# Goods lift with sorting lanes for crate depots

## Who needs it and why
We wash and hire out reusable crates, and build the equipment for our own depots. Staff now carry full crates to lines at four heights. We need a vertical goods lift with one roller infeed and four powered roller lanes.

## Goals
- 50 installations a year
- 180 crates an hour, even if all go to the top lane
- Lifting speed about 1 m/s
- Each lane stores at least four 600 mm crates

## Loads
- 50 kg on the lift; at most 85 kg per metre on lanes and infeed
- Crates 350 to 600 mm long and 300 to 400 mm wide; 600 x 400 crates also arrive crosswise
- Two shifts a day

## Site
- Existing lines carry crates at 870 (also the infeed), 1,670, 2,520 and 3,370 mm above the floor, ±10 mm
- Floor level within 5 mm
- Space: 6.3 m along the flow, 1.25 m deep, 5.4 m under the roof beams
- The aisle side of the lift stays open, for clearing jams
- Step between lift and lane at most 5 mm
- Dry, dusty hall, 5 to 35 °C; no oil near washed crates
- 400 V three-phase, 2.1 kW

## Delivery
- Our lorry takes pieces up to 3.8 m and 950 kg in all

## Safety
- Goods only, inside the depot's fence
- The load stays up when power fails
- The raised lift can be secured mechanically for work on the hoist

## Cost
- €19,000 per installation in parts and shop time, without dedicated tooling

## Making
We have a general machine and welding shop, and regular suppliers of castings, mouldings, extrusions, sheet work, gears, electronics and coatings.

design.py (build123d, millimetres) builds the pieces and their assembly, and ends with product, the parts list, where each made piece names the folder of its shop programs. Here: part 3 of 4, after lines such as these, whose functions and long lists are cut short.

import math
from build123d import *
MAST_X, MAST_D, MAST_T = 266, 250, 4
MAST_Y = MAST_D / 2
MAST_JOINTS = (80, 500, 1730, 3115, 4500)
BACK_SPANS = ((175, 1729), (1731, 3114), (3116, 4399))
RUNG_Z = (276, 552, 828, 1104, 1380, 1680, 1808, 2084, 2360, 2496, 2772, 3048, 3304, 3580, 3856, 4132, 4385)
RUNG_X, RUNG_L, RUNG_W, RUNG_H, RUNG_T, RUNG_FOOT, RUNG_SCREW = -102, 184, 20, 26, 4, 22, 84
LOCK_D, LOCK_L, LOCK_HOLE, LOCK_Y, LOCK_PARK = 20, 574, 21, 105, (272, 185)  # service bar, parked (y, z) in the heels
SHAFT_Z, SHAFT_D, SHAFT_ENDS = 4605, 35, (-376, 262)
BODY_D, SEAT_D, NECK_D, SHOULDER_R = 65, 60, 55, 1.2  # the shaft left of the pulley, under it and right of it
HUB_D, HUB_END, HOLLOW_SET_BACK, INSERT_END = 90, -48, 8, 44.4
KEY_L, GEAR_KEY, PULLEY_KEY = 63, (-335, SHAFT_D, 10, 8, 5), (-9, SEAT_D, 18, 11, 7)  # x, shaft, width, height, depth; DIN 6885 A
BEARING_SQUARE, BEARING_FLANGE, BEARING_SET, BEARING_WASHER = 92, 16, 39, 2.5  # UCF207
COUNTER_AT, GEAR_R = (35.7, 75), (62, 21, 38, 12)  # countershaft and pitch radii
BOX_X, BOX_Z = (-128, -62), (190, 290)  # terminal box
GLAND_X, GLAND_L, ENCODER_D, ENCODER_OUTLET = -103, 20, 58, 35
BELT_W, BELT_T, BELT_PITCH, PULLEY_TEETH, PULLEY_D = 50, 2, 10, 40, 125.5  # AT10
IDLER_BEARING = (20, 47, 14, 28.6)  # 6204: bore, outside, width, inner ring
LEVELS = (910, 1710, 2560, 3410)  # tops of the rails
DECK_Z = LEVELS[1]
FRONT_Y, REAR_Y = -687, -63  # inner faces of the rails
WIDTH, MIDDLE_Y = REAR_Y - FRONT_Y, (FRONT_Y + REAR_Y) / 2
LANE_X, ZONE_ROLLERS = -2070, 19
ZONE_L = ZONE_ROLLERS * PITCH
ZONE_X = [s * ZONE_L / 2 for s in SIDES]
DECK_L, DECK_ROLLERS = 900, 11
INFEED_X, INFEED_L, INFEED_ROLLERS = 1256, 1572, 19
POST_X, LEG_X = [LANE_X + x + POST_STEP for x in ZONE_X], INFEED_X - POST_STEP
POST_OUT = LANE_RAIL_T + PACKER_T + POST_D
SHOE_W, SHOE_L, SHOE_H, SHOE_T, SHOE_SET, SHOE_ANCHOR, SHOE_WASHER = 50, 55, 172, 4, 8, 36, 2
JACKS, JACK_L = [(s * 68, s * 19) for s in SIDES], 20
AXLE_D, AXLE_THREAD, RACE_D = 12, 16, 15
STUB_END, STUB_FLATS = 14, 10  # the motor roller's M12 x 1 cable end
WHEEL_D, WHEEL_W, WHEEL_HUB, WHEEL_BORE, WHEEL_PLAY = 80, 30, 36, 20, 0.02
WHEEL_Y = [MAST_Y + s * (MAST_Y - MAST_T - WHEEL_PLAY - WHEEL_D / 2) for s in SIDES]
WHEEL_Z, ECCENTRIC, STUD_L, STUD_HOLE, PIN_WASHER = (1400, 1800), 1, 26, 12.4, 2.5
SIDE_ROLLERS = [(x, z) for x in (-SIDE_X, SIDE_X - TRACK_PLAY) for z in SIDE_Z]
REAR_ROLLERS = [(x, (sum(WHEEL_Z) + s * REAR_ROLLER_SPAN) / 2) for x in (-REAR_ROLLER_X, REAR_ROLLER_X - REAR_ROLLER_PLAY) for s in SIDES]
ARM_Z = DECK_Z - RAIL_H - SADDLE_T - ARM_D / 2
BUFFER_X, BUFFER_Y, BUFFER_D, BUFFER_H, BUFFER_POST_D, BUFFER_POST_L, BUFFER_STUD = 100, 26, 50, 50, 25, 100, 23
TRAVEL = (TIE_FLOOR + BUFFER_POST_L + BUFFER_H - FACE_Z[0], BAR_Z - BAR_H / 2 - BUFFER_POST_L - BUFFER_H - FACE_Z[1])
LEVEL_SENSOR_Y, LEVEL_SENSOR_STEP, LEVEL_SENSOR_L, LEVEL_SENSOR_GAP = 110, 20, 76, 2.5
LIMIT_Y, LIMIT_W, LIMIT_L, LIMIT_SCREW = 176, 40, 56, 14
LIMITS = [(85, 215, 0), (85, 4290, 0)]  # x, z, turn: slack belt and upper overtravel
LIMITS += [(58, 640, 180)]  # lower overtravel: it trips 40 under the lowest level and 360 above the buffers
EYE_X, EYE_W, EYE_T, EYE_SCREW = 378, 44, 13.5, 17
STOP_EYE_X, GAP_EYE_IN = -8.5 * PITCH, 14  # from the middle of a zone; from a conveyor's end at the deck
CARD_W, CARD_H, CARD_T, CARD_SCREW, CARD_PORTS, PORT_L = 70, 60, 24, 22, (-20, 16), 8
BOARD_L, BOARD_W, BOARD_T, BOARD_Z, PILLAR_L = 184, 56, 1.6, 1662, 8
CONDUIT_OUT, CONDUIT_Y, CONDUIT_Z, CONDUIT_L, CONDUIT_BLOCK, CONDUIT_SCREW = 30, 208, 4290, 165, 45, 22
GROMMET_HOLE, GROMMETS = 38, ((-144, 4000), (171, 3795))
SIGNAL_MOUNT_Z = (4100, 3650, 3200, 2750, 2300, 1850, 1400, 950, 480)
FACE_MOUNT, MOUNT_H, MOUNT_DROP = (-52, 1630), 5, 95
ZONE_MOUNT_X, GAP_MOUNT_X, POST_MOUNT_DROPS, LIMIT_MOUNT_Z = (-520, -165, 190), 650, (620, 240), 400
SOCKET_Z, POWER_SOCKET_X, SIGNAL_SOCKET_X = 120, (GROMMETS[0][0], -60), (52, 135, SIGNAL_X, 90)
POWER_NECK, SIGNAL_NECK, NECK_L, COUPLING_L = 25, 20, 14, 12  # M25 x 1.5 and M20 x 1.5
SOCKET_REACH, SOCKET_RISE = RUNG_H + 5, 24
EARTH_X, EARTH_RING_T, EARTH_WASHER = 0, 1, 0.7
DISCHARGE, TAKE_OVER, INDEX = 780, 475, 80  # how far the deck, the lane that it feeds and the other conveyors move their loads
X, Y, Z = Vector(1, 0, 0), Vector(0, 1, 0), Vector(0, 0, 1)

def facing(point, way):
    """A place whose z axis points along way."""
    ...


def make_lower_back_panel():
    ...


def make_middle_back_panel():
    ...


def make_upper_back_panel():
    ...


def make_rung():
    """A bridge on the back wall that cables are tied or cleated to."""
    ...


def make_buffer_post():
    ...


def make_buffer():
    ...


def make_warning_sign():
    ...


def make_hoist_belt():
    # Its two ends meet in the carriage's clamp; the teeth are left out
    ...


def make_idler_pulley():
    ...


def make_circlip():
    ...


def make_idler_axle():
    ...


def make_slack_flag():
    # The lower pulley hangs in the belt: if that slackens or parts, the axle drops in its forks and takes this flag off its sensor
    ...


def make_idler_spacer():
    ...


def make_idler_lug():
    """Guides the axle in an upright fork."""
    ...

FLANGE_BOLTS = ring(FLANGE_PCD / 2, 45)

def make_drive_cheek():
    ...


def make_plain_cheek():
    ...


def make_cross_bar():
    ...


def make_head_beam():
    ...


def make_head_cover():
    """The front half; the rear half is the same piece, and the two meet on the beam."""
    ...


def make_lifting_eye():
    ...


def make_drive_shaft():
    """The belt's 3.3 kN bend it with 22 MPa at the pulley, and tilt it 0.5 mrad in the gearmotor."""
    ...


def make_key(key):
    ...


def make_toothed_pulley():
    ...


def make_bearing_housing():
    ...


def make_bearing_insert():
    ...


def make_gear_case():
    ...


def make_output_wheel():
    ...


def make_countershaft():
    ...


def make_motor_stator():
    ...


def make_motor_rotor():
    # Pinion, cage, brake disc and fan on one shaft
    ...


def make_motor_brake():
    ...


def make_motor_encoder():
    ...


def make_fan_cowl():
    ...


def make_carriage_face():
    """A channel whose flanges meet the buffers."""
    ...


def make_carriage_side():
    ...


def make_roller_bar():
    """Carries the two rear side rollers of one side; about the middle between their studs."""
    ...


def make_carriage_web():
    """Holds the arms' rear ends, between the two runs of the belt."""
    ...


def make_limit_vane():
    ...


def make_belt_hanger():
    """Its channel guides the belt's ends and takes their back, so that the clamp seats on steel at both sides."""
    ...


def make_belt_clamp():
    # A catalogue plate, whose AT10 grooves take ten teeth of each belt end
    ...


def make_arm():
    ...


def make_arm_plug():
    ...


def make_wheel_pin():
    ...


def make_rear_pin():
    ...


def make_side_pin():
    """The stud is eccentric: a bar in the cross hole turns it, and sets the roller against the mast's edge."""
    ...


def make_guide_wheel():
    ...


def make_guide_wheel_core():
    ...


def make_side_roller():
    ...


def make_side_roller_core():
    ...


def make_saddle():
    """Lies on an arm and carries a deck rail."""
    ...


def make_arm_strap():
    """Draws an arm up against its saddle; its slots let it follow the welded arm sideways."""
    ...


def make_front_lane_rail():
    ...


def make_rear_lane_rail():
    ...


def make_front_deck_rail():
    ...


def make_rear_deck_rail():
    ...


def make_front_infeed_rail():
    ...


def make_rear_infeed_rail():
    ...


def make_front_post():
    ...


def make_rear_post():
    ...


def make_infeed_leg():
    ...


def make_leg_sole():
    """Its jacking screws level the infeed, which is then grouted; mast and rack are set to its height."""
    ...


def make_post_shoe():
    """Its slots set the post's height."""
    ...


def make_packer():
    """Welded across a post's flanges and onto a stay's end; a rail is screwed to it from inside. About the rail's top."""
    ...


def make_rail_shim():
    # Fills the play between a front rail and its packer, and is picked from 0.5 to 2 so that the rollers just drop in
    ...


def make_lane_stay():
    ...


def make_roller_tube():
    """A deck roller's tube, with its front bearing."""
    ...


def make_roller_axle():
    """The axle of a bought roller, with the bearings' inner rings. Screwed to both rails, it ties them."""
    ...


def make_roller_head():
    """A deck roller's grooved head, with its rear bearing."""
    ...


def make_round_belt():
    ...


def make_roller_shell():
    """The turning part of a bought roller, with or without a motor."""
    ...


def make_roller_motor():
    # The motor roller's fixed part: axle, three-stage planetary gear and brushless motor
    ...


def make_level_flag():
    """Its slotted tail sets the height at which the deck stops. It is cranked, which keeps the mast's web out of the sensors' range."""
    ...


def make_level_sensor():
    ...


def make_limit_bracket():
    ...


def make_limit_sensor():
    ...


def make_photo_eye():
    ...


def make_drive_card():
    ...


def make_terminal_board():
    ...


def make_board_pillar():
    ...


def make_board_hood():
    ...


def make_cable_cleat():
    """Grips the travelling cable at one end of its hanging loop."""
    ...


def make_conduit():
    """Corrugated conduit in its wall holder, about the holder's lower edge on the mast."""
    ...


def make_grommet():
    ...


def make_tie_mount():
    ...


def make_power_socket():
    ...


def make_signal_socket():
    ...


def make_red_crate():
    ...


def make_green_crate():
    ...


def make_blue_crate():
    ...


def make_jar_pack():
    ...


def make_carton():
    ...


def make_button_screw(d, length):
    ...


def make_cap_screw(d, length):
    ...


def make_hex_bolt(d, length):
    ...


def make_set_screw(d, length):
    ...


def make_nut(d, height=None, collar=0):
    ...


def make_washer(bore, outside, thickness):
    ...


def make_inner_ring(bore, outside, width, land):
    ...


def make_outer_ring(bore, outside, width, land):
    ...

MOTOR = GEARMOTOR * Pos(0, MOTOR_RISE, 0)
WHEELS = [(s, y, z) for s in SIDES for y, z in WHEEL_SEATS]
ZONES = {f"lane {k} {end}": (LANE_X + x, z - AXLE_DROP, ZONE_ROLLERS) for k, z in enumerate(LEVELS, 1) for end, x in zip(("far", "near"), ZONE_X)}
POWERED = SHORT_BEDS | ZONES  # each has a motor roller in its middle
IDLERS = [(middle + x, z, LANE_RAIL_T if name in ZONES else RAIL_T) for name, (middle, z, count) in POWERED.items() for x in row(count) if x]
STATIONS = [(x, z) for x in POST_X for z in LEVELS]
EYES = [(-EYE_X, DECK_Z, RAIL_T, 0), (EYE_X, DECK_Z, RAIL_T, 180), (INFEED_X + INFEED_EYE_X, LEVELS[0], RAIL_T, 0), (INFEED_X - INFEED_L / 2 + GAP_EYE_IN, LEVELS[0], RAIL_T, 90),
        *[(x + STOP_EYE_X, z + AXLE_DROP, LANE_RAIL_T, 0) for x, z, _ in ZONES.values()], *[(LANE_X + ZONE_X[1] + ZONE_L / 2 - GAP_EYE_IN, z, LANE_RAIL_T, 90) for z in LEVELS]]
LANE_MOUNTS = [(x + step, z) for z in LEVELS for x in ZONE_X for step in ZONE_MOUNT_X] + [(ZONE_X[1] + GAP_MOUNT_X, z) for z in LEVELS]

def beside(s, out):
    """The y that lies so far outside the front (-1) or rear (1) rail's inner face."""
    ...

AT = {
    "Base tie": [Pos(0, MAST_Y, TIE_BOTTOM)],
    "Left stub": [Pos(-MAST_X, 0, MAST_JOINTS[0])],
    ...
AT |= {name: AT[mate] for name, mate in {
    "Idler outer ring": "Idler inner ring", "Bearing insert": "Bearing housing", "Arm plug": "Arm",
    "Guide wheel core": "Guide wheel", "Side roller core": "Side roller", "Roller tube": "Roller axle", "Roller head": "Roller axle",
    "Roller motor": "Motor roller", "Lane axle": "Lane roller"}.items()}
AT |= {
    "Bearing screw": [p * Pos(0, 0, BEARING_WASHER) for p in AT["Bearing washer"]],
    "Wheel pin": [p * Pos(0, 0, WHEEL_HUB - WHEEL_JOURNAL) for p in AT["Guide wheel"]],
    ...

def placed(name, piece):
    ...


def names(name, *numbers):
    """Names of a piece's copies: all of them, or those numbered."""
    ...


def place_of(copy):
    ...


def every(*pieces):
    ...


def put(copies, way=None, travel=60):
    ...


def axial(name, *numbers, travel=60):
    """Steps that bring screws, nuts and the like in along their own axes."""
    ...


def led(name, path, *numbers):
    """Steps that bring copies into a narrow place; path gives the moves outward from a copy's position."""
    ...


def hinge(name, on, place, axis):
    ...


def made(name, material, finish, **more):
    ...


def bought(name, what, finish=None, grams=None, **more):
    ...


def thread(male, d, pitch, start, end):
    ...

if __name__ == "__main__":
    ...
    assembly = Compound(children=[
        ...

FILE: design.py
        *placed("Track screw", make_button_screw(6, 8)),  # Track screw
        *placed("Lower back panel", make_lower_back_panel()),  # Lower back panel
        *placed("Middle back panel", make_middle_back_panel()),  # Middle back panel
        *placed("Upper back panel", make_upper_back_panel()),  # Upper back panel
        *placed("Panel screw", make_button_screw(4, 8)),  # Panel screw
        *placed("Rung", make_rung()),  # Rung
        *placed("Rung screw", make_button_screw(4, 8)),  # Rung screw
        *placed("Buffer post", make_buffer_post()),  # Buffer post
        *placed("Buffer", make_buffer()),  # Buffer
        *placed("Lower post screw", make_cap_screw(8, 20)),  # Lower post screw
        *placed("Upper post screw", make_cap_screw(8, 35)),  # Upper post screw
        *placed("Warning sign", make_warning_sign()),  # Warning sign
        *placed("Idler lug", make_idler_lug()),  # Idler lug
        *placed("Lug screw", make_cap_screw(6, 12)),  # Lug screw
        *placed("Idler axle", make_idler_axle()),  # Idler axle
        *placed("Idler pulley", make_idler_pulley()),  # Idler pulley
        *placed("Idler inner ring", make_inner_ring(*IDLER_BEARING)),  # Idler inner ring
        *placed("Idler outer ring", make_outer_ring(*IDLER_BEARING)),  # Idler outer ring
        *placed("Circlip", make_circlip()),  # Circlip
        *placed("Idler spacer", make_idler_spacer()),  # Idler spacer
        *placed("Slack flag", make_slack_flag()),  # Slack flag
        *placed("Slack flag screw", make_button_screw(6, 10)),  # Slack flag screw
        *placed("Tension screw", make_hex_bolt(10, 130)),  # Tension screw
        *placed("Tension nut", make_nut(10, collar=3)),  # Tension nut
        *placed("Hoist belt", make_hoist_belt()),  # Hoist belt
        *placed("Drive cheek", make_drive_cheek()),  # Drive cheek
        *placed("Plain cheek", make_plain_cheek()),  # Plain cheek
        *placed("Head bolt", make_button_screw(10, 30)),  # Head bolt
        *placed("Head nut", make_nut(10, collar=3)),  # Head nut
        *placed("Cross bar", make_cross_bar()),  # Cross bar
        *placed("Head beam", make_head_beam()),  # Head beam
        *placed("Cheek screw", make_button_screw(8, 25)),  # Cheek screw
        *placed("Head cover", make_head_cover()),  # Head cover
        *placed("Cover screw", make_button_screw(6, 10)),  # Cover screw
        *placed("Lifting eye", make_lifting_eye()),  # Lifting eye
        *placed("Drive shaft", make_drive_shaft()),  # Drive shaft
        *placed("Key", make_key(GEAR_KEY)),  # Key
        *placed("Pulley key", make_key(PULLEY_KEY)),  # Pulley key
        *placed("Toothed pulley", make_toothed_pulley()),  # Toothed pulley
        *placed("Bearing housing", make_bearing_housing()),  # Bearing housing
        *placed("Bearing insert", make_bearing_insert()),  # Bearing insert
        *placed("Bearing washer", make_washer(13, 24, BEARING_WASHER)),  # Bearing washer
        *placed("Bearing screw", make_cap_screw(12, 30)),  # Bearing screw
        *placed("Shaft set screw", make_set_screw(8, 10)),  # Shaft set screw
        *placed("Gear case", make_gear_case()),  # Gear case
        *placed("Output wheel", make_output_wheel()),  # Output wheel
        *placed("Countershaft", make_countershaft()),  # Countershaft
        *placed("Motor stator", make_motor_stator()),  # Motor stator
        *placed("Motor rotor", make_motor_rotor()),  # Motor rotor
        *placed("Motor brake", make_motor_brake()),  # Motor brake
        *placed("Motor encoder", make_motor_encoder()),  # Motor encoder
        *placed("Fan cowl", make_fan_cowl()),  # Fan cowl
        *placed("Flange screw", make_cap_screw(10, 40)),  # Flange screw
        *placed("Flange nut", make_nut(10, collar=3)),  # Flange nut
        *placed("Carriage face", make_carriage_face()),  # Carriage face
        *placed("Carriage side", make_carriage_side()),  # Carriage side
        *placed("Roller bar", make_roller_bar()),  # Roller bar
        *placed("Carriage web", make_carriage_web()),  # Carriage web
        *placed("Limit vane", make_limit_vane()),  # Limit vane
        *placed("Belt hanger", make_belt_hanger()),  # Belt hanger
        *placed("Belt clamp", make_belt_clamp()),  # Belt clamp
        *placed("Clamp screw", make_button_screw(8, 35)),  # Clamp screw
        *placed("Long clamp screw", make_button_screw(8, 40)),  # Long clamp screw
        *placed("Clamp nut", make_nut(8, collar=2.4)),  # Clamp nut
        *placed("Arm", make_arm()),  # Arm
        *placed("Arm plug", make_arm_plug()),  # Arm plug
        *placed("Wheel pin", make_wheel_pin()),  # Wheel pin
        *placed("Guide wheel", make_guide_wheel()),  # Guide wheel
        *placed("Guide wheel core", make_guide_wheel_core()),  # Guide wheel core
        *placed("Side pin", make_side_pin()),  # Side pin
        *placed("Rear pin", make_rear_pin()),  # Rear pin
        *placed("Pin washer", make_washer(13, 24, PIN_WASHER)),  # Pin washer
        *placed("Pin nut", make_nut(12, collar=3.6)),  # Pin nut
        *placed("Side roller", make_side_roller()),  # Side roller
        *placed("Side roller core", make_side_roller_core()),  # Side roller core
        *placed("Side washer", make_washer(8.4, 24, 2)),  # Side washer
        *placed("Side screw", make_button_screw(8, 16)),  # Side screw
        *placed("Saddle", make_saddle()),  # Saddle
        *placed("Saddle screw", make_button_screw(8, 12)),  # Saddle screw
        *placed("Arm strap", make_arm_strap()),  # Arm strap
        *placed("Strap screw", make_button_screw(8, 16)),  # Strap screw
        *placed("Front deck rail", make_front_deck_rail()),  # Front deck rail
        *placed("Rear deck rail", make_rear_deck_rail()),  # Rear deck rail
        *placed("Roller axle", make_roller_axle()),  # Roller axle
        *placed("Roller tube", make_roller_tube()),  # Roller tube
        *placed("Roller head", make_roller_head()),  # Roller head
        *placed("Front axle screw", make_button_screw(8, 16)),  # Front axle screw
        *placed("Rear axle screw", make_button_screw(8, 16)),  # Rear axle screw
        *placed("Motor roller", make_roller_shell()),  # Motor roller
        *placed("Roller motor", make_roller_motor()),  # Roller motor
        *placed("Motor roller nut", make_nut(12, 6)),  # Motor roller nut
        *placed("Round belt", make_round_belt()),  # Round belt
        *placed("Front infeed rail", make_front_infeed_rail()),  # Front infeed rail
        *placed("Rear infeed rail", make_rear_infeed_rail()),  # Rear infeed rail
        *placed("Infeed leg", make_infeed_leg()),  # Infeed leg
        *placed("Leg sole", make_leg_sole()),  # Leg sole
        *placed("Jacking screw", make_set_screw(8, JACK_L)),  # Jacking screw
        *placed("Front lane rail", make_front_lane_rail()),  # Front lane rail
        *placed("Rear lane rail", make_rear_lane_rail()),  # Rear lane rail
        *placed("Lane roller", make_roller_shell()),  # Lane roller
        *placed("Lane axle", make_roller_axle()),  # Lane axle
        *placed("Front post", make_front_post()),  # Front post
        *placed("Rear post", make_rear_post()),  # Rear post
        *placed("Lane stay", make_lane_stay()),  # Lane stay
        *placed("Packer", make_packer()),  # Packer
        *placed("Rail shim", make_rail_shim()),  # Rail shim
        *placed("Post screw", make_button_screw(8, 12)),  # Post screw
        *placed("Post shoe", make_post_shoe()),  # Post shoe
        *placed("Shoe bolt", make_button_screw(10, 25)),  # Shoe bolt
        *placed("Shoe washer", make_washer(10.5, 20, SHOE_WASHER)),  # Shoe washer
        *placed("Shoe nut", make_nut(10, collar=3)),  # Shoe nut
        *placed("Level flag", make_level_flag()),  # Level flag
        *placed("Flag screw", make_button_screw(4, 8)),  # Flag screw

        *placed("Level sensor", make_level_sensor()),  # Level sensor
        *placed("Sensor nut", make_nut(12, 6)),  # Sensor nut
        *placed("Limit bracket", make_limit_bracket()),  # Limit bracket
        *placed("Bracket screw", make_button_screw(4, 8)),  # Bracket screw
        *placed("Limit sensor", make_limit_sensor()),  # Limit sensor
        *placed("Limit screw", make_cap_screw(4, 45)),  # Limit screw
        *placed("Photo eye", make_photo_eye()),  # Photo eye
        *placed("Eye screw", make_cap_screw(2.5, 16)),  # Eye screw
        *placed("Drive card", make_drive_card()),  # Drive card
        *placed("Card screw", make_cap_screw(3, 30)),  # Card screw
        *placed("Board pillar", make_board_pillar()),  # Board pillar
        *placed("Terminal board", make_terminal_board()),  # Terminal board
        *placed("Board screw", make_cap_screw(3, 6)),  # Board screw
        *placed("Board hood", make_board_hood()),  # Board hood
        *placed("Hood screw", make_button_screw(4, 6)),  # Hood screw
        *placed("Cable cleat", make_cable_cleat()),  # Cable cleat
        *placed("Cleat screw", make_button_screw(4, 8)),  # Cleat screw
        *placed("Conduit", make_conduit()),  # Conduit
        *placed("Conduit screw", make_cap_screw(4, 50)),  # Conduit screw
        *placed("Grommet", make_grommet()),  # Grommet
        *placed("Tie mount", make_tie_mount()),  # Tie mount
        *placed("Rail tie mount", make_tie_mount()),  # Rail tie mount
        *placed("Lane tie mount", make_tie_mount()),  # Lane tie mount
        *placed("Earth washer", make_washer(6.4, 11, EARTH_WASHER)),  # Earth washer
        *placed("Earth screw", make_button_screw(6, 10)),  # Earth screw
        *placed("Power socket", make_power_socket()),  # Power socket
        *placed("Signal socket", make_signal_socket()),  # Signal socket
        *placed("Power socket nut", make_nut(POWER_NECK)),  # Power socket nut
        *placed("Socket nut", make_nut(SIGNAL_NECK)),  # Socket nut
        *placed("Red crate", make_red_crate()),  # Red crate
        *placed("Green crate", make_green_crate()),  # Green crate
        *placed("Jar pack", make_jar_pack()),  # Jar pack
        *placed("Blue crate", make_blue_crate()),  # Blue crate
        *placed("Carton", make_carton()),  # Carton
    ])

    S235, DC01, C45, ALU = "mild steel S235", "steel DC01", "steel C45", "aluminium 6061-T6"
    GREY, MID, DARK, BLACK, DRIVE, STONE, ZINC = "#aaaaac paint", "#878787 paint", "#5c5c5c paint", "#303034 paint", "#76777e paint", "#bab7b0 paint", "zinc steel"
    GEARED = "parallel-shaft gearbox with brake motor, 400 V 1.5 kW 1400 rpm, ratio 9.35, hollow shaft 35, brake 25 N m, encoder, IP55"
    DRUM = "motor roller 50 x 624, brushless 24 V 35 W with its driver inside, planetary 49:1, two grooves, M8 connector in the axle, IP55"
    GROOVED = "conveyor roller 50 x 1.5 x 624 with two grooves, ball bearings and a 12 mm axle tapped M8"
    HEADED = "conveyor roller 50 x 1.5 x 624 with a polyamide round-belt head, ball bearings and a 12 mm axle tapped M8"
    AXLE_ENDS = [thread(False, 8, 1.25, 0, AXLE_THREAD), thread(False, 8, 1.25, WIDTH, WIDTH - AXLE_THREAD)]
    GUIDE, SIDE = "polyurethane guide wheel 80 x 30 with ball bearings, bore 20", "polyamide guide roller 50 x 22 with ball bearings, bore 15"
    pieces = {
        **made("Base tie", S235, GREY),
        **made("Left stub", S235, GREY, inside=DARK),
        **made("Right stub", S235, GREY, inside=DARK),
        **made("Tie shim", DC01, ZINC),
        **bought("Tie bolt", "ISO7380 M10x25", ZINC),
        **bought("Tie nut", "ISO7040 M10"),
        **made("Left foot", S235, GREY, inside=DARK),
        **made("Right foot", S235, GREY, inside=DARK),
        **bought("Foot bolt", "ISO4017 M12x25"),
        **bought("Foot nut", "ISO7040 M12"),
        **made("Floor pad", S235, MID),
        **bought("Pad bolt", "ISO4017 M10x25"),
        **bought("Pad nut", "ISO7040 M10"),
        **made("Locking bar", C45, ZINC),
        **bought("Spring clip", "R-clip DIN 11024 4, for a bar of 20", ZINC, 14, material="spring steel", flexible=True),
        **made("Lower section", S235, GREY, inside=DARK),
        **made("Upper section", S235, GREY, inside=DARK),
        **made("Splice sleeve", S235, GREY),
        **bought("Splice bolt", "ISO7380 M10x20", ZINC),
        **bought("Splice nut", "ISO7040 M10"),
        **bought("Track screw", "ISO7380 M6x8", ZINC),
        **made("Lower back panel", S235, DARK),
        **made("Middle back panel", S235, DARK),
        **made("Upper back panel", S235, DARK),
        **bought("Panel screw", "ISO7380 M4x8", ZINC),
        **made("Rung", S235, "white paint"),
        **bought("Rung screw", "ISO7380 M4x8", ZINC),
        **made("Buffer post", S235, ZINC),
        **bought("Buffer", "cellular polyurethane buffer 50 x 50, 90 J, with stud M8 x 23", "black rubber", 80, material="TPU", threads=[thread(True, 8, 1.25, 0, -BUFFER_STUD)]),
        **bought("Lower post screw", "ISO4762 M8x20"),
        **bought("Upper post screw", "ISO4762 M8x35"),
        **bought("Warning sign", "self-adhesive warning sign, triangle 100", "#dca028 plastic", 2, material="PVC"),
        **made("Idler lug", S235, GREY),
        **bought("Lug screw", "ISO4762 M6x12"),
        **made("Idler axle", C45, "blackened steel"),
        **made("Idler pulley", ALU, "aluminium"),
        **bought("Idler inner ring", "BEARING 6204"),
        **bought("Idler outer ring", "BEARING 6204"),
        **bought("Circlip", "circlip DIN 472 47 x 1.75", "blackened steel", 7, material="spring steel", flexible=True),
        **made("Idler spacer", S235, ZINC),
        **made("Slack flag", S235, ZINC),
        **bought("Slack flag screw", "ISO7380 M6x10", ZINC),
        **bought("Tension screw", "ISO4017 M10x130"),
        **bought("Tension nut", "ISO7040 M10"),
        **bought("Hoist belt", "toothed belt 50 AT10, steel cords, open length 9280", "#eeeae6 plastic", 2700, material="TPU"),
        **made("Drive cheek", S235, GREY),
        **made("Plain cheek", S235, GREY),
        **bought("Head bolt", "ISO7380 M10x30", ZINC),
        **bought("Head nut", "ISO7040 M10"),
        **made("Cross bar", S235, GREY),
        **made("Head beam", S235, GREY),
        **bought("Cheek screw", "ISO7380 M8x25", ZINC),
        **made("Head cover", DC01, MID),
        **bought("Cover screw", "ISO7380 M6x10", "blackened steel"),
        **bought("Lifting eye", "lifting eye bolt DIN 580 M20, 1200 kg", "#a83232 paint", 450, material=C45, threads=[thread(True, 20, 2.5, 0, -30)]),
        **made("Drive shaft", C45, "blackened steel"),
        **bought("Key", "parallel key DIN 6885 A 10 x 8 x 63", "steel", 38, material=C45),
        **bought("Pulley key", "parallel key DIN 6885 A 18 x 11 x 63", "steel", 92, material=C45),
        **bought("Toothed pulley", "toothed pulley 50 AT10, 40 teeth, flanged, bore 60 H7 with keyway", "aluminium", 1600, material=ALU, threads=[thread(False, 8, 1.25, [HUB_D / 2, 0, -BEARING_SET], [SEAT_D / 2, 0, -BEARING_SET])]),
        **bought("Bearing housing", "flange bearing UCF207", DRIVE, 1050, material="cast iron"),
        **bought("Bearing insert", "flange bearing UCF207", "steel", 480, threads=[thread(False, 8, 1.25, [-24, 0, BEARING_SET], [-SHAFT_D / 2, 0, BEARING_SET])]),
        **bought("Bearing washer", "ISO7089 M12"),
        **bought("Bearing screw", "ISO4762 M12x30"),
        **bought("Shaft set screw", "ISO4026 M8x10"),
        **bought("Gear case", GEARED, DRIVE, 10000, material="cast iron"),
        **bought("Output wheel", GEARED, "steel", 3800),
        **bought("Countershaft", GEARED, "steel", 1200),
        **bought("Motor stator", GEARED, DRIVE, 10800),
        **bought("Motor rotor", GEARED, "steel", 4500),
        **bought("Motor brake", GEARED, "blackened steel", 3600),
        **bought("Motor encoder", GEARED, "black plastic", 300),
        **bought("Fan cowl", GEARED, DRIVE, 800),
        **bought("Flange screw", "ISO4762 M10x40"),
        **bought("Flange nut", "ISO7040 M10", "blackened steel"),
        **made("Carriage face", S235, BLACK),
        **made("Carriage side", S235, BLACK),
        **made("Roller bar", S235, BLACK),
        **made("Carriage web", S235, BLACK),
        **made("Limit vane", S235, BLACK),
        **made("Belt hanger", S235, BLACK),
        **bought("Belt clamp", "clamp plate for AT10 belt, 100 x 200 x 15, eight holes of 9", "aluminium", 710, material=ALU),
        **bought("Clamp screw", "ISO7380 M8x35", ZINC),
        **bought("Long clamp screw", "ISO7380 M8x40", "blackened steel"),
        **bought("Clamp nut", "ISO7040 M8"),
        **made("Arm", S235, BLACK),
        **bought("Arm plug", "ribbed tube plug 50", "black plastic", 12, material="LDPE"),
        **made("Wheel pin", C45, "blackened steel"),
        **bought("Guide wheel", GUIDE, "#75818f plastic", 300, material="TPU"),
        **bought("Guide wheel core", GUIDE, "steel", 130),
        **made("Side pin", C45, "blackened steel"),
        **made("Rear pin", C45, "blackened steel"),
        **bought("Pin washer", "ISO7089 M12"),
        **bought("Pin nut", "ISO7040 M12"),
        **bought("Side roller", SIDE, "white plastic", 55, material="PA6"),
        **bought("Side roller core", SIDE, "blackened steel", 45),
        **bought("Side washer", "large washer ISO 7093 M8", "blackened steel", 6),
        **bought("Side screw", "ISO7380 M8x16", "blackened steel"),
        **made("Saddle", S235, GREY),
        **bought("Saddle screw", "ISO7380 M8x12", ZINC),
        **bought("Arm strap", "two-hole pipe clip for 50 tube, 25 x 4, slotted", ZINC, 140, material=S235),
        **bought("Strap screw", "ISO7380 M8x16", ZINC),
        **made("Front deck rail", S235, GREY),
        **made("Rear deck rail", S235, GREY),
        **bought("Roller axle", HEADED, ZINC, 560, threads=AXLE_ENDS),
        **bought("Roller tube", HEADED, STONE, 1000),
        **bought("Roller head", HEADED, "#4a4a4e plastic", 110, material="PA6"),
        **bought("Front axle screw", "ISO7380 M8x16", ZINC),
        **bought("Rear axle screw", "ISO7380 M8x16", ZINC),
        **bought("Motor roller", DRUM, STONE, 1300),
        **bought("Roller motor", DRUM, "steel", 1500, threads=[thread(False, 8, 1.25, 0, 16), thread(True, 12, 1, WIDTH, WIDTH + STUB_END)]),
        **bought("Motor roller nut", "ISO4035 M12x1"),
        **bought("Round belt", "polyurethane round belt 5 x 280, endless", "black rubber", 7, material="TPU"),
        **made("Front infeed rail", S235, GREY),
        **made("Rear infeed rail", S235, GREY),
        **made("Infeed leg", S235, GREY),
        **made("Leg sole", S235, GREY),
        **bought("Jacking screw", "ISO4026 M8x20"),
        **made("Front lane rail", S235, GREY),
        **made("Rear lane rail", S235, GREY),
        **bought("Lane roller", GROOVED, STONE, 1080),
        **bought("Lane axle", GROOVED, ZINC, 560, threads=AXLE_ENDS),
        **made("Front post", S235, GREY),
        **made("Rear post", S235, GREY),
        **made("Lane stay", S235, GREY),
        **made("Packer", S235, GREY),
        **made("Rail shim", DC01, ZINC),
        **bought("Post screw", "ISO7380 M8x12", ZINC),
        **made("Post shoe", S235, GREY),
        **bought("Shoe bolt", "ISO7380 M10x25", ZINC),
        **bought("Shoe washer", "ISO7089 M10"),
        **bought("Shoe nut", "ISO7040 M10"),
        **made("Level flag", S235, ZINC),
        **bought("Flag screw", "ISO7380 M4x8", ZINC),
        **bought("Level sensor", "inductive sensor M12 x 76, range 8 mm, non-flush, PNP 24 V, with lead", "nickel", 60, threads=[thread(True, 12, 1, 0, LEVEL_SENSOR_L - 8)]),
        **bought("Sensor nut", "ISO4035 M12x1"),
        **made("Limit bracket", S235, DARK),
        **bought("Bracket screw", "ISO7380 M4x8", ZINC),
        **bought("Limit sensor", "inductive safety sensor 40 x 40, 15 mm, two channels, 24 V, M12 socket", "#1f6585 plastic", 130),
        **bought("Limit screw", "ISO4762 M4x45"),
        **bought("Photo eye", "diffuse photoelectric sensor, 500 mm, PNP 24 V, four-pole M8 socket", "black plastic", 30),
        **bought("Eye screw", "ISO4762 M2.5x16"),
        **bought("Drive card", "control card for a motor roller: speed, ramps and brake chopper, 24 V 2 A, 4 A peak, IP54", "black plastic", 140),
        **bought("Card screw", "ISO4762 M3x30"),
        **bought("Board pillar", "hexagon pillar M3 x 8, male and female", "brass", 2, threads=[thread(True, 3, 0.5, 0, -6), thread(False, 3, 0.5, PILLAR_L, PILLAR_L - 6)]),
        **made("Terminal board", "FR4", "green plastic"),
        **bought("Board screw", "ISO4762 M3x6"),
        **made("Board hood", DC01, BLACK),
        **bought("Hood screw", "ISO7380 M4x6", ZINC),
        **bought("Cable cleat", "strain-relief cable clamp for 8 mm cable, two holes", "black plastic", 10, material="PA6"),
        **bought("Cleat screw", "ISO7380 M4x8", ZINC),
        **bought("Conduit", "corrugated conduit NW23 in a wall holder with strain relief", "black plastic", 140, material="PA6"),
        **bought("Conduit screw", "ISO4762 M4x50", "blackened steel"),
        **bought("Grommet", "open rubber grommet 30 x 38 for 3 mm sheet", "black rubber", 8, material="rubber EPDM"),
        **bought("Tie mount", "self-adhesive cable tie mount 19 x 19", "black plastic", 1, material="ABS"),
        **bought("Rail tie mount", "self-adhesive cable tie mount 19 x 19, grey", "grey plastic", 1, material="ABS"),
        **bought("Lane tie mount", "self-adhesive cable tie mount 19 x 19, grey", "grey plastic", 1, material="ABS"),
        **bought("Earth washer", "serrated lock washer DIN 6798 A 6.4", ZINC, 0.4, material="spring steel"),
        **bought("Earth screw", "ISO7380 M6x10", ZINC),
        **bought("Power socket", "angled panel feed-through M23, neck M25 x 1.5, 630 V 20 A", "nickel", 130, threads=[thread(True, POWER_NECK, 1.5, 0, NECK_L)]),
        **bought("Signal socket", "angled panel feed-through M12, neck M20 x 1.5, 60 V 4 A", "nickel", 60, threads=[thread(True, SIGNAL_NECK, 1.5, 0, NECK_L)]),
        **bought("Power socket nut", "lock nut M25 x 1.5", "nickel", 11, threads=[thread(False, POWER_NECK, 1.5, 0, 5)]),
        **bought("Socket nut", "lock nut M20 x 1.5", "nickel", 7, threads=[thread(False, SIGNAL_NECK, 1.5, 0, 5)]),
        **bought("Red crate", "stacking crate 600 x 370", "#d01c1c plastic", 1900, material="HDPE", prop=True),
        **bought("Green crate", "stacking crate 555 x 330", "#3c9612 plastic", 1500, material="HDPE", prop=True),
        **bought("Jar pack", "tray of 18 filled jars", "#8fb0a2 plastic", 8000, prop=True),
        **bought("Blue crate", "stacking crate 360 x 300", "#24508e plastic", 1000, material="HDPE", prop=True),
        **bought("Carton", "packed carton 365 x 275 x 350", "#969696 paint", 3000, prop=True),
    }

    # Round belts pass the drive outward from each motor roller: (follower, driver, belt), each roller as (body, grooved copy)
    DECK_IDLERS, INFEED_IDLERS = range(1, DECK_ROLLERS), range(DECK_ROLLERS, DECK_ROLLERS + INFEED_ROLLERS - 1)
    ZONE_MOTORS, LANE_EYES = range(3, len(POWERED) + 1), range(5, len(EYES) + 1)
    grooved = [(f"{body} {k}", copy) for body, name in (("roller", "Roller head"), ("lane roller", "Lane roller")) for k, copy in enumerate(names(name), 1)]
    belted = []
    for number, (drive, (_, _, count)) in enumerate(POWERED.items(), 1):
        first, middle = len(belted), len(belted) + count // 2
        for side in (reversed(range(first, middle)), range(middle, first + count - 1)):
            driver = drive, f"Motor roller-{number}"
            for k in side:
                belted.append((grooved[k], driver, f"Round belt-{k + 1}"))
                driver = grooved[k]

    def pairs(name, *numbers):
        return names(name, *[2 * k - end for k in numbers for end in (1, 0)])

    def filled(load):
        return [load, load.replace("Green crate", "Jar pack")] if load.startswith("Green crate") else [load]

    # The loads on each conveyor, the foremost first, and how far one step moves them
    queues = {"infeed": (["Blue crate-2", "Carton-4", "Red crate-3"], INDEX), "lane 1": (names("Carton", 1, 2, 3), INDEX), "lane 2": (names("Green crate", 2, 3, 4), TAKE_OVER),
              "lane 3": (names("Red crate", 1, 2), INDEX), "lane 4": (["Blue crate-1"], INDEX)}
    bodies = {
        "frame": ["Base tie-1"],
        "carriage": every("Carriage face", "Carriage side", "Roller bar", "Carriage web", "Limit vane", "Belt hanger", "Belt clamp", "Clamp screw", "Long clamp screw", "Clamp nut", "Arm", "Arm plug",
                          "Wheel pin", "Guide wheel core", "Side pin", "Rear pin", "Pin washer", "Pin nut", "Side roller core", "Side washer", "Side screw", "Saddle", "Saddle screw",
                          "Arm strap", "Strap screw", "Front deck rail", "Rear deck rail", "Roller axle", "Level sensor", "Sensor nut", "Board pillar", "Terminal board",
                          "Board screw", "Board hood", "Hood screw")
                    + names("Round belt", *DECK_IDLERS) + names("Front axle screw", *DECK_IDLERS, len(IDLERS) + 1) + names("Rear axle screw", *DECK_IDLERS)
                    + ["Roller motor-1", "Motor roller nut-1", "Drive card-1", "Cable cleat-1", "Tie mount-14"] + names("Photo eye", 1, 2) + names("Eye screw", 1, 2, 3, 4)
                    + names("Card screw", 1, 2) + names("Cleat screw", 1, 2) + names("Rail tie mount", 1, 2, 3, 4),
        "head shaft": every("Drive shaft", "Key", "Pulley key", "Toothed pulley", "Bearing insert", "Shaft set screw", "Output wheel"),
        "countershaft": ["Countershaft-1"],
        "hoist rotor": ["Motor rotor-1"],
        "lower pulley": every("Idler pulley", "Idler outer ring"),
        **{drive: [copy] for drive, copy in zip(POWERED, names("Motor roller"))},
        "crate": filled("Green crate-1"),
        **{f"{where} load {k}": filled(copy) for where, (loads, _) in queues.items() for k, copy in enumerate(loads, 1)},
        **{f"guide wheel {k}": [copy] for k, copy in enumerate(names("Guide wheel"), 1)},
        **{f"side roller {k}": [copy] for k, copy in enumerate(names("Side roller"), 1)},
        **{f"roller {k}": [f"Roller tube-{k}", f"Roller head-{k}"] for k in DECK_IDLERS},
        **{f"lane roller {k}": [copy] for k, copy in enumerate(names("Lane roller"), 1)},
    }

    mount_seats = [("Lower", "Middle", "Upper")[sum(z > top for _, top in BACK_SPANS)] + " back panel-1" for z in SIGNAL_MOUNT_Z] + 3 * ["Upper back panel-1"]
    mount_seats += ["Motor stator-1", "Carriage face-1", "Infeed leg-2", "Lower back panel-1"] + 4 * ["Rear deck rail-1"] + 3 * ["Rear infeed rail-1"]
    mount_seats += sorted(8 * names("Rear post")) + sorted(len(ZONE_MOUNT_X) * names("Rear lane rail")) + names("Rear lane rail")[1::2]
    joins = [
        # MIG fillet welds
        *[[copy, "Carriage face-1", "weld"] for copy in every("Carriage side", "Arm", "Belt hanger")],
        *[[copy, "Carriage web-1", "weld"] for copy in every("Carriage side", "Arm", "Limit vane")],
        *[[bar, side, "weld"] for bar, side in zip(names("Roller bar"), names("Carriage side"))],
        *[[f"Infeed leg-{k}", other, "weld"] for k, side in enumerate(("Front", "Rear"), 1) for other in (f"{side} infeed rail-1", f"Leg sole-{k}")],
        *[[copy, other, "weld"] for copy, post, stay in zip(names("Packer"), sorted(len(LEVELS) * every("Front post", "Rear post")), 2 * names("Lane stay")) for other in (post, stay)],
        # MIG butt welds, ground flush inside
        *[[*pairs(f"{side} lane rail", k + 1), "weld"] for side in ("Front", "Rear") for k in range(len(LEVELS))],
        *[[copy, arm, "clamp"] for copy, arm in zip(names("Arm strap"), 2 * names("Arm"))],
        *[[copy, "Locking bar-1", "clamp"] for copy in names("Spring clip")],
        *[[f"Arm plug-{k}", f"Arm-{k}", "press"] for k in (1, 2)],
        *[[copy, "Idler pulley-1", "press"] for copy in names("Idler outer ring")],
        *[[copy, "Upper back panel-1", "snap"] for copy in names("Grommet")],
        *[[pack, load, "rests"] for pack, load in zip(names("Jar pack"), names("Green crate"))],
        ["Warning sign-1", "Base tie-1", "glue"], ["Warning sign-2", "Head cover-1", "glue"],
        *[[copy, seat, "glue"] for copy, seat in zip(every("Tie mount", "Rail tie mount", "Lane tie mount"), mount_seats)],
    ]

    joints = [
        {"name": "lift", "type": "slide", "on": "frame", "moves": "carriage", "at": [0, MAST_Y, ARM_Z], "axis": [0, 0, 1], "range": list(TRAVEL)},
        *[hinge(drive, "carriage" if drive == "deck" else "frame", place, -Y) for drive, place in zip(POWERED, AT["Motor roller"])],
        hinge("head shaft", "frame", AT["Drive shaft"][0], -X),
        hinge("countershaft", "frame", AT["Countershaft"][0], -X),
        hinge("hoist rotor", "frame", MOTOR, -X),
        hinge("lower pulley", "frame", AT["Idler axle"][0], -X),
        {"name": "crate", "type": "slide", "on": "carriage", "moves": "crate", "at": [0, MIDDLE_Y, DECK_Z], "axis": [-1, 0, 0], "range": [0, DISCHARGE], "loose": True},
        *[{"name": f"{where} load {k}", "type": "slide", "on": "frame", "moves": f"{where} load {k}", "at": list(place_of(copy).position), "axis": [-1, 0, 0], "range": [0, step],
           "loose": True, "after": {f"{where} load {ahead}": step for ahead in range(1, k)}} for where, (loads, step) in queues.items() for k, copy in enumerate(loads, 1)],
        *[hinge(f"guide wheel {k}", "carriage", place, X) for k, place in enumerate(AT["Guide wheel"], 1)],
        *[hinge(f"side roller {k}", "carriage", place, Y) for k, place in enumerate(AT["Side roller"], 1)],
        *[hinge(f"roller {k}", "carriage", place, -Y) for k, place in enumerate(AT["Roller axle"], 1)],
        *[hinge(f"lane roller {k}", "frame", place, -Y) for k, place in enumerate(AT["Lane roller"], 1)],
    ]

    def track(x, z):
        return f"{'Lower' if z < MAST_JOINTS[2] else 'Upper'} section-{1 if x < 0 else 2}"

    couples = [
        {"follows": "head shaft", "drive": "lift", "ratio": 360 / (PULLEY_TEETH * BELT_PITCH), "between": ["Toothed pulley-1", "Belt clamp-1"], "belt": "Hoist belt-1"},
        *[{"follows": f"guide wheel {k}", "drive": "lift", "between": [f"Guide wheel-{k}", track(s, z)], "friction": True} for k, (s, y, z) in enumerate(WHEELS, 1) if y in WHEEL_Y],
        *[{"follows": f"side roller {k}", "drive": "lift", "between": [f"Side roller-{k}", track(x, z)], "friction": True} for k, (x, z) in enumerate(SIDE_ROLLERS + REAR_ROLLERS, 1) if x < 0],
        {"follows": "lower pulley", "drive": "head shaft", "between": ["Idler pulley-1", "Toothed pulley-1"], "belt": "Hoist belt-1"},
        {"follows": "countershaft", "drive": "head shaft", "ratio": -GEAR_R[0] / GEAR_R[1], "between": ["Countershaft-1", "Output wheel-1"], "unit": True},
        {"follows": "hoist rotor", "drive": "countershaft", "ratio": -GEAR_R[2] / GEAR_R[3], "between": ["Motor rotor-1", "Countershaft-1"], "unit": True},
        *[{"follows": a[0], "drive": b[0], "between": [a[1], b[1]], "belt": belt} for a, b, belt in belted],
    ]

    def idler(k):
        """The parts of the k-th bought roller."""
        return [f"Roller {part}-{k}" for part in ("axle", "tube", "head")] if k in DECK_IDLERS else [f"Lane {part}-{k - len(DECK_IDLERS)}" for part in ("axle", "roller")]

    def motor_roller(number):
        return [put([f"Roller motor-{number}", f"Motor roller-{number}"], -Y), *axial("Motor roller nut", number)]

    def roller_bed(number, idlers):
        """Each roller is screwed to the rear rail as it comes; the round belts go on over the free ends."""
        return [*motor_roller(number), *[step for k in idlers for step in (put(idler(k), -Y), *axial("Rear axle screw", k))],
                put(names("Round belt", *idlers)) | {"in_place": "threaded"}]

    def ladder(k):
        """Two posts, eight packers and four stays are welded in a jig, and coated as one."""
        stays = range(len(LEVELS) * (k - 1) + 1, len(LEVELS) * k + 1)
        return {"group": f"ladder {k}", "steps": [
            put(f"Rear post-{k}"), put(names("Packer", *[len(STATIONS) + n for n in stays]), -Y), put(names("Lane stay", *stays), -Y),
            put(names("Packer", *stays), -Y), put(f"Front post-{k}", -Y)]}

    def lane_sides(side, s, screws, *shims):
        """The rails slide in along the stays, and lie on them while they are screwed to the packers."""
        welded = [{"group": f"{side} side {k}", "steps": [put(far), put(near, X)]} for k in range(1, len(LEVELS) + 1) for far, near in [pairs(f"{side} lane rail", k)]]
        return [*[step for group in welded for step in (group, put("@" + group["group"], -X, 2 * ZONE_L))], *shims,
                put(names("Post screw", *screws)) | {"path": [[0, -s * 60, 0], [120, 0, 0], [0, 0, 200], [0, s * 200, 0]]}]

    def lane_rollers():
        """Outward from the motor rollers, each is lowered between the rails with its belts hung on it, and screwed at both ends."""
        half, steps = ZONE_ROLLERS // 2, []
        for out in range(half):
            numbers = [first + k for first in range(INFEED_IDLERS.stop, len(IDLERS), 2 * half) for k in (half - 1 - out, half + out)]
            steps += [*[put(idler(k), Z, 100) for k in numbers], put(names("Round belt", *numbers)) | {"in_place": "threaded"},
                      *axial("Rear axle screw", *numbers), *axial("Front axle screw", *numbers)]
        return steps

    def infeed_side(side, k, way):
        return [put(f"{side} infeed rail-1"), put(f"Infeed leg-{k}", way), put(f"Leg sole-{k}", -Z)]

    def past_shaft(p):
        """Out of the head between its bars, or under them."""
        under = [[0, 0, -200]] if p.Z < SHAFT_Z - BODY_D / 2 else []
        return [[-110, 0, 0], *under, [0, 200 if p.Y > MAST_Y + BODY_D / 2 else -200, 0]]

    def storey(sections, k):
        bolts = range(16 * k + 1, 16 * k + 17)
        return [put(sections, Z), put(f"Splice sleeve-{2 * k + 1}", -X, 100), put(f"Splice sleeve-{2 * k + 2}", X, 100),
                *axial("Track screw", *range(8 * k + 1, 8 * k + 9)), *axial("Splice bolt", *bolts), *axial("Splice nut", *bolts, travel=20)]

    # Screws in tapped holes, the earth screw apart, go in with medium threadlocker. The belt is tensioned to 1200 N a run.
    # The flange bearing is screwed down last, where the shaft has carried it, and then locked to it. A jig holds the tips of the arms while they are welded.
    # The roller bars are welded along their inner side, and outside only between the rollers. These are set to the mast's width before the carriage goes in.
    order = [
        {"group": "base", "steps": [
            put("Base tie-1"), put("Left stub-1", -X, 100), put("Right stub-1", X, 100), put(names("Tie shim"), Z, 100), *axial("Tie bolt"), *axial("Tie nut", travel=20),
            put(names("Idler lug"), Z), *axial("Lug screw"),
            {"group": "lower pulley", "steps": [
                put("Idler pulley-1"), put(["Idler outer ring-1", "Idler inner ring-1"], X), put(["Idler outer ring-2", "Idler inner ring-2"], X),
                put("Circlip-1", X), put("Idler axle-1", X, 160), *axial("Idler spacer", travel=100), put("Slack flag-1", X), *axial("Slack flag screw")]},
            put("@lower pulley", Z, 120), *axial("Tension screw", travel=150), *axial("Tension nut"),
            *axial("Buffer post", 1, 2), *axial("Lower post screw"), *axial("Buffer", 1, 2),
            put(every("Power socket", "Signal socket"), -Y, 27), *axial("Power socket nut"), *axial("Socket nut"), *axial("Earth washer"), *axial("Earth screw"),
            put("Left foot-1", -X), put("Right foot-1", X), *axial("Foot bolt"), *axial("Foot nut", travel=20),
            put(names("Floor pad", 1, 2), -X), put(names("Floor pad", 3, 4), X), *axial("Pad bolt"), *axial("Pad nut", travel=100)]},
        put("@base"),
        *storey(names("Lower section"), 0), *storey(names("Upper section", 1, 2), 1), *storey(names("Upper section", 3, 4), 2),
        put(names("Level flag"), X), *axial("Flag screw"),
        put(every("Lower back panel", "Middle back panel", "Upper back panel"), Y), *axial("Panel screw"),
        put(names("Rung"), -Y), *axial("Rung screw"),
        *[step for k in range(1, len(LIMITS) + 1) for step in (
            {"group": f"limit {k}", "steps": [put(f"Limit bracket-{k}"), put(f"Limit sensor-{k}", -X), *axial("Limit screw", 2 * k - 1, 2 * k)]}, put(f"@limit {k}", Z))],
        *axial("Bracket screw"),
        put(names("Grommet"), -Y), *axial("Tie mount", *range(1, 13), 16), *axial("Cable cleat", 2), *axial("Cleat screw", 3, 4), put("Conduit-1", -X), *axial("Conduit screw"),
        {"group": "carriage", "steps": [
            put("Carriage face-1"), put("Belt hanger-1", Y), put(names("Arm"), -Y, 120), put("Carriage web-1", Y),
            put("Carriage side-1", -X), put("Carriage side-2", X), put("Limit vane-1", Y), put(names("Roller bar"), Y),
            *[put(names("Guide wheel", k) + names("Guide wheel core", k), s * X) for k, (s, _, _) in enumerate(WHEELS, 1)],
            *[put(names("Side roller", k) + names("Side roller core", k), X if x > 0 else -X) for k, (x, _) in enumerate(REAR_ROLLERS, len(SIDE_ROLLERS) + 1)],
            *axial("Wheel pin", travel=80), *axial("Side pin"), *axial("Rear pin"), *axial("Pin washer", travel=25), *axial("Pin nut", travel=25),
            *[put(names("Side roller", k) + names("Side roller core", k), -Y) for k in range(1, 5)], *axial("Side washer"), *axial("Side screw"),
            put(names("Level sensor"), -X, 80), *axial("Sensor nut"), *axial("Cable cleat", 1), *axial("Cleat screw", 1, 2), *axial("Tie mount", 14),
            *axial("Drive card", 1), *axial("Card screw", 1, 2), *axial("Board pillar"), *axial("Terminal board"), *axial("Board screw")]},
        put("@carriage", Z, MAST_JOINTS[-1] - WHEEL_Z[0] + WHEEL_D),
        {"group": "head", "steps": [
            put("Drive cheek-1"), put(every("Cross bar", "Head beam"), X), *axial("Cheek screw", *range(1, 7)),
            put(every("Gear case", "Output wheel", "Countershaft", "Motor stator", "Motor rotor", "Motor brake", "Motor encoder", "Fan cowl"), -X, 150),
            *axial("Flange screw"), *[put(copy) | {"path": [[-18, 0, 0], [0, -3 * x, 0]]} for copy, (x, _) in zip(names("Flange nut"), FLANGE_BOLTS)],
            {"group": "shaft", "steps": [put("Drive shaft-1"), put(every("Key", "Pulley key"), Z), put("Toothed pulley-1", X, 330),
                                         put(every("Bearing housing", "Bearing insert"), X), *axial("Shaft set screw", 1)]},
            put("@shaft", X, 700), put("Plain cheek-1", X), *axial("Cheek screw", *range(7, 13)),
            *axial("Buffer post", 3, 4), *axial("Upper post screw"), *axial("Buffer", 3, 4), *axial("Lifting eye"), *axial("Tie mount", 13)]},
        put("@head", Z, 150), *axial("Head bolt"), *led("Head nut", lambda p: [[math.copysign(110, -p.X), 0, 0], [0, 0, -200], [0, -200, 0]]),
        *led("Bearing washer", past_shaft), *led("Bearing screw", past_shaft), *axial("Shaft set screw", 2, travel=120),
        *axial("Clamp screw"), *axial("Long clamp screw"), put("Hoist belt-1") | {"in_place": "threaded"},
        put("Belt clamp-1") | {"path": [[0, 32, 0], [0, 0, 230], [100, 0, 0], [0, -180, 0]]},
        *led("Clamp nut", lambda p: [[0, 20, 0], [math.copysign(50, p.X), 0, 0], [0, 0, 100], [0, -180, 0]]),
        put("Locking bar-1", X, LOCK_L), put(names("Spring clip"), Z),
        put("Head cover-1", -Y, 140), put("Head cover-2", Y, 140), *axial("Cover screw"), *axial("Warning sign"),
        {"group": "deck", "steps": [
            put("Rear deck rail-1"), put(names("Saddle", 3, 4), -Z), *axial("Saddle screw", 5, 6, 7, 8), *roller_bed(1, DECK_IDLERS),
            {"group": "deck front", "steps": [put("Front deck rail-1"), put(names("Saddle", 1, 2), -Z), *axial("Saddle screw", 1, 2, 3, 4)]},
            put("@deck front", -Y), *axial("Front axle screw", *DECK_IDLERS, len(IDLERS) + 1),
            *axial("Photo eye", 1, 2), *axial("Eye screw", 1, 2, 3, 4), *axial("Rail tie mount", 1, 2, 3, 4)]},
        put(names("Arm plug"), -Y), put("@deck") | {"path": [[0, 0, 20], [0, -700, 0]]}, put(names("Arm strap"), -Z), *axial("Strap screw"),
        put("Board hood-1", Z, 30) | {"path": [[0, -50, 0], [0, 0, 150]]}, *axial("Hood screw"),
        {"group": "infeed", "steps": [
            *infeed_side("Rear", 2, Y), *roller_bed(2, INFEED_IDLERS), {"group": "infeed front", "steps": infeed_side("Front", 1, -Y)}, put("@infeed front", -Y),
            *axial("Front axle screw", *INFEED_IDLERS, len(IDLERS) + 2),
            *axial("Photo eye", 3, 4), put(pairs("Eye screw", 3, 4), Y), *axial("Drive card", 2), *axial("Card screw", 3, 4), *axial("Rail tie mount", 5, 6, 7), *axial("Tie mount", 15)]},
        put("@infeed", Z), *axial("Jacking screw"),
        {"group": "rack", "steps": [
            ladder(1), ladder(2), put(["@ladder 1", "@ladder 2"]), put(names("Post shoe"), Y), *axial("Shoe bolt"), *axial("Shoe washer"), *axial("Shoe nut"),
            *lane_sides("Rear", 1, range(33, 65)), *[step for k in ZONE_MOTORS for step in motor_roller(k)],
            *lane_sides("Front", -1, range(1, 33), put(names("Rail shim"), X, 80)), *axial("Front axle screw", *[len(IDLERS) + k for k in ZONE_MOTORS]), *lane_rollers(),
            *axial("Photo eye", *LANE_EYES), put(pairs("Eye screw", *LANE_EYES), Y), *axial("Lane tie mount")]},
        put("@rack", -X),
        put(every("Red crate", "Green crate", "Blue crate", "Carton"), Z), put(names("Jar pack"), Z, 200),
    ]

    # The cabinet stands apart, with isolator, breakers, PLC, safety relay, stop buttons and the fence's door switch. Its cables plug into the
    # sockets in the base tie; those of infeed and lanes, and the mast's own earth wire, come up from a floor duct.
    # Rails: 400 V three-phase from a 1.5 kW inverter with braking resistor (3.5 A, 6.3 A peak); 180 V DC from the brake rectifier (0.3 A);
    # 24 V 40 A supply, with breakers of 6 A for the carriage, 4 A for each other motor roller and 1 A for the fixed sensors.
    # The safety relay takes away torque, brake current and every roller's feed.
    # Hoist motor and brake: inverter and rectifier, cable "Hoist". Encoder: inverter, cable "Mast".
    # Overtravel and slack-belt sensors: safety relay, "Mast", "Lower limit" and "Slack belt".
    # Terminal board: 24 V and PLC, "Carriage". Level sensors and deck eyes: PLC inputs by way of the board. Deck and infeed rollers: their cards.
    # The infeed's card, stop eye and gap eye: PLC, "Infeed supply".
    # The lanes' motor rollers: cards in the cabinet; their stop and gap eyes: PLC inputs; both by "Far zones" and "Near zones".
    # Before a level the hoist slows to 0.25 m/s by its encoder; the first level sensor then calls for creep, and both together confirm the stop.
    # A conveyor halts a load at its stop eye unless the next is ready for it. The hoist starts only while the deck's eyes and all five gap eyes are clear.
    def socket(copy, kind, at, out):
        mouth = Plane(place_of(copy) * facing(at, out))
        return {"on": copy, "by": kind, "at": list(mouth.origin), "out": list(mouth.z_dir), "row": list(mouth.x_dir)}

    def base_socket(copy, kind, keyed):
        return socket(copy, kind, (0, -SOCKET_RISE, -SOCKET_REACH), -Y) | {"keyed": keyed}

    def card_port(number, port, keyed):
        return socket(f"Drive card-{number}", "M8 5", (CARD_PORTS[port], CARD_H / 2 + PORT_L, CARD_T / 2), Y) | {"keyed": keyed}

    def board_plug(ref):
        return {"board": "Terminal board-1", "ref": ref, "out": list(-Z), "keyed": "coding pegs"}

    def limit_plug(number):
        return socket(f"Limit sensor-{number}", "M12 4", (0, 0, LIMIT_L / 2 + 12), Z)

    def eye_plug(number):
        return socket(f"Photo eye-{number}", "M8 4", (EYE_W / 2 + PORT_L, 0, EYE_T / 2), X)

    def roller_plug(number, way):
        return socket(f"Roller motor-{number}", "M8 5", (0, 0, WIDTH + STUB_END), Z) | {"exit": list(way), "row": list(way.cross(Y)), "keyed": "pins"}

    def on_mount(name, number, d):
        seat = Plane(AT[name][number - 1] * Pos(0, 0, MOUNT_H + d / 2 + 0.2))
        return {"tie": f"{name}-{number}", "at": list(seat.origin), "along": list(seat.y_dir)}

    def on_rail(numbers, d, **more):
        return {f"mount {k}": on_mount("Rail tie mount", k, d) | more for k in numbers}

    def on_rungs(count, x, d):
        return {f"rung {k}": {"tie": f"Rung-{k}", "at": [x, MAST_D - RUNG_H - d / 2 - 0.2, z], "along": list(Z)} for k, z in enumerate(RUNG_Z[:count], 1)}

    def straight(holds):
        """A run from hold to hold, with a little slack."""
        spans = [round(math.dist(a["at"], b["at"]) + 0.5, 1) for a, b in zip(holds.values(), list(holds.values())[1:])]
        return [item for pair in zip([0, *spans], holds) for item in pair][1:]

    def cable(kind, d, start, end, *cores, shift=0):
        return {"kind": kind, "d": d, "from": start, "to": end, "cores": [[net, str(pin), str(pin + shift), colour, amps] for pin, (net, colour, amps) in enumerate(cores, 1)]}

    def sensor_cable(start, end, signal, pins=(1, 2, 3), far_pins=(1, 2, 3)):
        cores = zip(("V_SENS", "GND", signal), map(str, pins), map(str, far_pins), ("brown", "blue", "black"), (0.03, 0.03, 0.01))
        return {"kind": "3x0.14 cable", "d": 3.5, "from": start, "to": end, "cores": [list(core) for core in cores]}

    def limit_cable(start, end, net):
        return cable("4x0.34 cable", 5.2, start, end, (f"{net}_24V", "brown", 0.05), (f"{net}_2", "white", 0.02), (f"{net}_0V", "blue", 0.05), (f"{net}_1", "black", 0.02))

    def roller_cable(start="roller", end="card", tag="", shift=0):
        return cable("5x0.34 cable", 5.6, start, end, (f"V_ROLLER{tag}", "brown", 2), (f"WAY{tag}", "white", 0.01), ("GND", "blue", 2),
                     (f"ERROR{tag}", "black", 0.01), (f"SPEED{tag}", "grey", 0.01), shift=shift)

    def card_cable(start, rail):
        return cable("5x0.34 cable", 5.6, start, "card", (rail, "brown", 2), ("GND", "blue", 2), ("RUN", "black", 0.01), ("DIR", "white", 0.01), ("FAULT", "grey", 0.01))

    def zone_harness(name, side):
        """The leads of four zones, one above the other, meet on the back of a rear post."""
        def on_lane(step, z, d):
            return on_mount("Lane tie mount", len(STATIONS) * len(POST_MOUNT_DROPS) + LANE_MOUNTS.index((ZONE_X[side] + step, z)) + 1, d)

        x, y, middle = POST_X[side], beside(1, POST_OUT), LANE_X + ZONE_X[side]
        sizes = sorted(2 * ((16, 14, 11.5, 9.5), (18, 16, 13, 9.5))[side], reverse=True)
        trunk = {f"post {k}": on_mount("Lane tie mount", len(sizes) * side + k, d) for k, d in enumerate(sizes, 1)}
        ends, holds, cables = {"cabinet": {"by": "open", "at": [x + 50, y + 14, 1], "out": list(Z)}}, dict(trunk), []
        runs = [{"via": ["cabinet", 305, [x + 40, y + 16, 145], *straight(trunk)], "cover": "ties"}]
        for k, z in enumerate(LEVELS, 1):
            zone, first = 2 * k - 1 + side, 11 * (k - 1)
            along = {f"{where} {k}": on_lane(step, z, d) for where, step, d in zip(("end", "middle", "rail"), ZONE_MOUNT_X, (3.5, 3.5, 9.5))}
            ends |= {f"roller {k}": roller_plug(ZONE_MOTORS[zone - 1], X), f"eye {k}": eye_plug(LANE_EYES[zone - 1])}
            holds |= along
            runs += [[f"roller {k}", 195, f"rail {k}"], [f"eye {k}", 160, [middle + STOP_EYE_X + 126, REAR_Y + 14, z - 60], *straight(along)],
                     [f"rail {k}", 330, [x - 90, y - 8, z - 110], [x - 22, y + 18, z - 165], f"post {2 * k}"]]
            cables += [roller_cable(f"roller {k}", "cabinet", zone, first), sensor_cable(f"eye {k}", "cabinet", f"EYE{zone}", M8_PINS, range(first + 6, first + 9))]
            if side:
                ends[f"gap {k}"], holds[f"mouth {k}"] = eye_plug(LANE_EYES[len(ZONES) + k - 1]), on_lane(GAP_MOUNT_X, z, 3.5)
                runs += [[f"gap {k}", 160, [middle + GAP_MOUNT_X + 100, REAR_Y + 10, z - 115], f"mouth {k}", 330, [x + 90, y - 8, z - 110], [x + 22, y + 18, z - 165], f"post {2 * k}"]]
                cables += [sensor_cable(f"gap {k}", "cabinet", f"GAP{k}", M8_PINS, range(first + 9, first + 12))]
        return {"name": name, "after": "@rack", "ends": ends, "holds": holds, "runs": runs, "cables": cables}

    M8_PINS = (1, 3, 4)  # supply, return and signal, IEC 60947-5-2
    hoist_ties, loop_ties = on_rungs(15, POWER_SOCKET_X[0], 10), on_rungs(9, POWER_SOCKET_X[1], 7.9)
    mast_ties = {f"mount {k}": on_mount("Tie mount", k, 12) for k in range(2, 10)}
    outer_ties = {f"mount {k}": on_mount("Tie mount", k, 6.8) for k in range(10, 14)}
    (hoist_x, hoist_z), (signal_x, signal_z) = GROMMETS

    harnesses = [
        {"name": "Hoist", "after": "Conduit screw-1",
         "ends": {"base": base_socket("Power socket-1", "M23 6", "six-pole power insert") | {"fitted_in_place": True},
                  "motor": socket("Motor stator-1", "lead", (GLAND_X, 0, BOX_Z[0] - GLAND_L), -Z) | {"after": "Head cover-2"}},
         "holds": hoist_ties | {"relief": {"by": "Conduit-1", "at": [-MAST_X - CONDUIT_OUT, CONDUIT_Y, CONDUIT_Z + CONDUIT_BLOCK / 2], "along": list(Z)}},
         "runs": [["base", 68.2, *straight(hoist_ties), 560, [hoist_x, 230, hoist_z - 28], [hoist_x, 251.5, hoist_z], [hoist_x - 3, 275, hoist_z + 30], [-220, 295, 4130], [-287, 255, 4215], "relief",
                   515, [-297, 208, 4480], [-310, 222, 4640], [-370, 228, 4708], "motor"]],
         "cables": [cable("6x1.5 screened cable 600 V", 10, "base", "motor", ("U", "black", 3.5), ("V", "brown", 3.5), ("PE", "green-yellow", 0),
                          ("BRAKE+", "red", 0.3), ("BRAKE-", "white", 0.3), ("W", "grey", 3.5))]},
        {"name": "Mast", "after": "Head cover-2",
         "ends": {"encoder": socket("Motor encoder-1", "lead", (-ENCODER_D / 2 - PORT_L, 0, -ENCODER_OUTLET), -X), "limit": limit_plug(2),
                  "count": base_socket("Signal socket-3", "M12 8", "eight poles"), "top": base_socket("Signal socket-2", "M12 4", "by the lead's length")},
         "holds": mast_ties | outer_ties | {"mount 1": on_mount("Tie mount", 1, 5.2)},
         "runs": [["encoder", 305, [-745, 215, 4715], [-690, 258, 4715], "mount 13", 535, [-370, 265, 4660], [-260, 265, 4470], "mount 10", 252, "mount 11", 270, "mount 12",
                   330, [signal_x, 270, signal_z + 30], [signal_x, 251.5, signal_z], [signal_x, 234, signal_z - 28], "mount 2"],
                  ["limit", 410, [100, 190, 4400], [150, 228, 4380], [signal_x, 240, 4250], "mount 1", 460, [signal_x - 30, 240, signal_z], "mount 2"],
                  straight(mast_ties), ["mount 9", 300, [signal_x, 224, 330], "count"], ["mount 9", 303, [145, 226, 330], "top"]],
         "cables": [cable("8x0.25 screened cable", 6.8, "encoder", "count", ("ENC_0V", "white", 0.1), ("ENC_24V", "brown", 0.1),
                          *[(net, colour, 0.02) for net, colour in zip(("A+", "A-", "B+", "B-", "N+", "N-"), ("green", "yellow", "grey", "pink", "blue", "red"))]),
                    limit_cable("limit", "top", "TOP")]},
        {"name": "Slack belt", "after": "Bracket screw-1",
         "ends": {"sensor": limit_plug(1), "base": base_socket("Signal socket-1", "M12 4", "by the lead's length")},
         "runs": [["sensor", 220, [70, 198, 330], [52, 220, 285], "base"]], "cables": [limit_cable("sensor", "base", "SLACK")]},
        {"name": "Lower limit", "after": "Flag screw-1", "holds": {"mount": on_mount("Tie mount", 16, 5.2) | {"after": "Conduit screw-1"}},
         "ends": {"limit": limit_plug(3) | {"after": "Conduit screw-1"}, "base": base_socket("Signal socket-4", "M12 4", "by the lead's length")},
         "runs": [["limit", 190, "mount", 225, "base"]], "cables": [limit_cable("limit", "base", "BOTTOM")]},
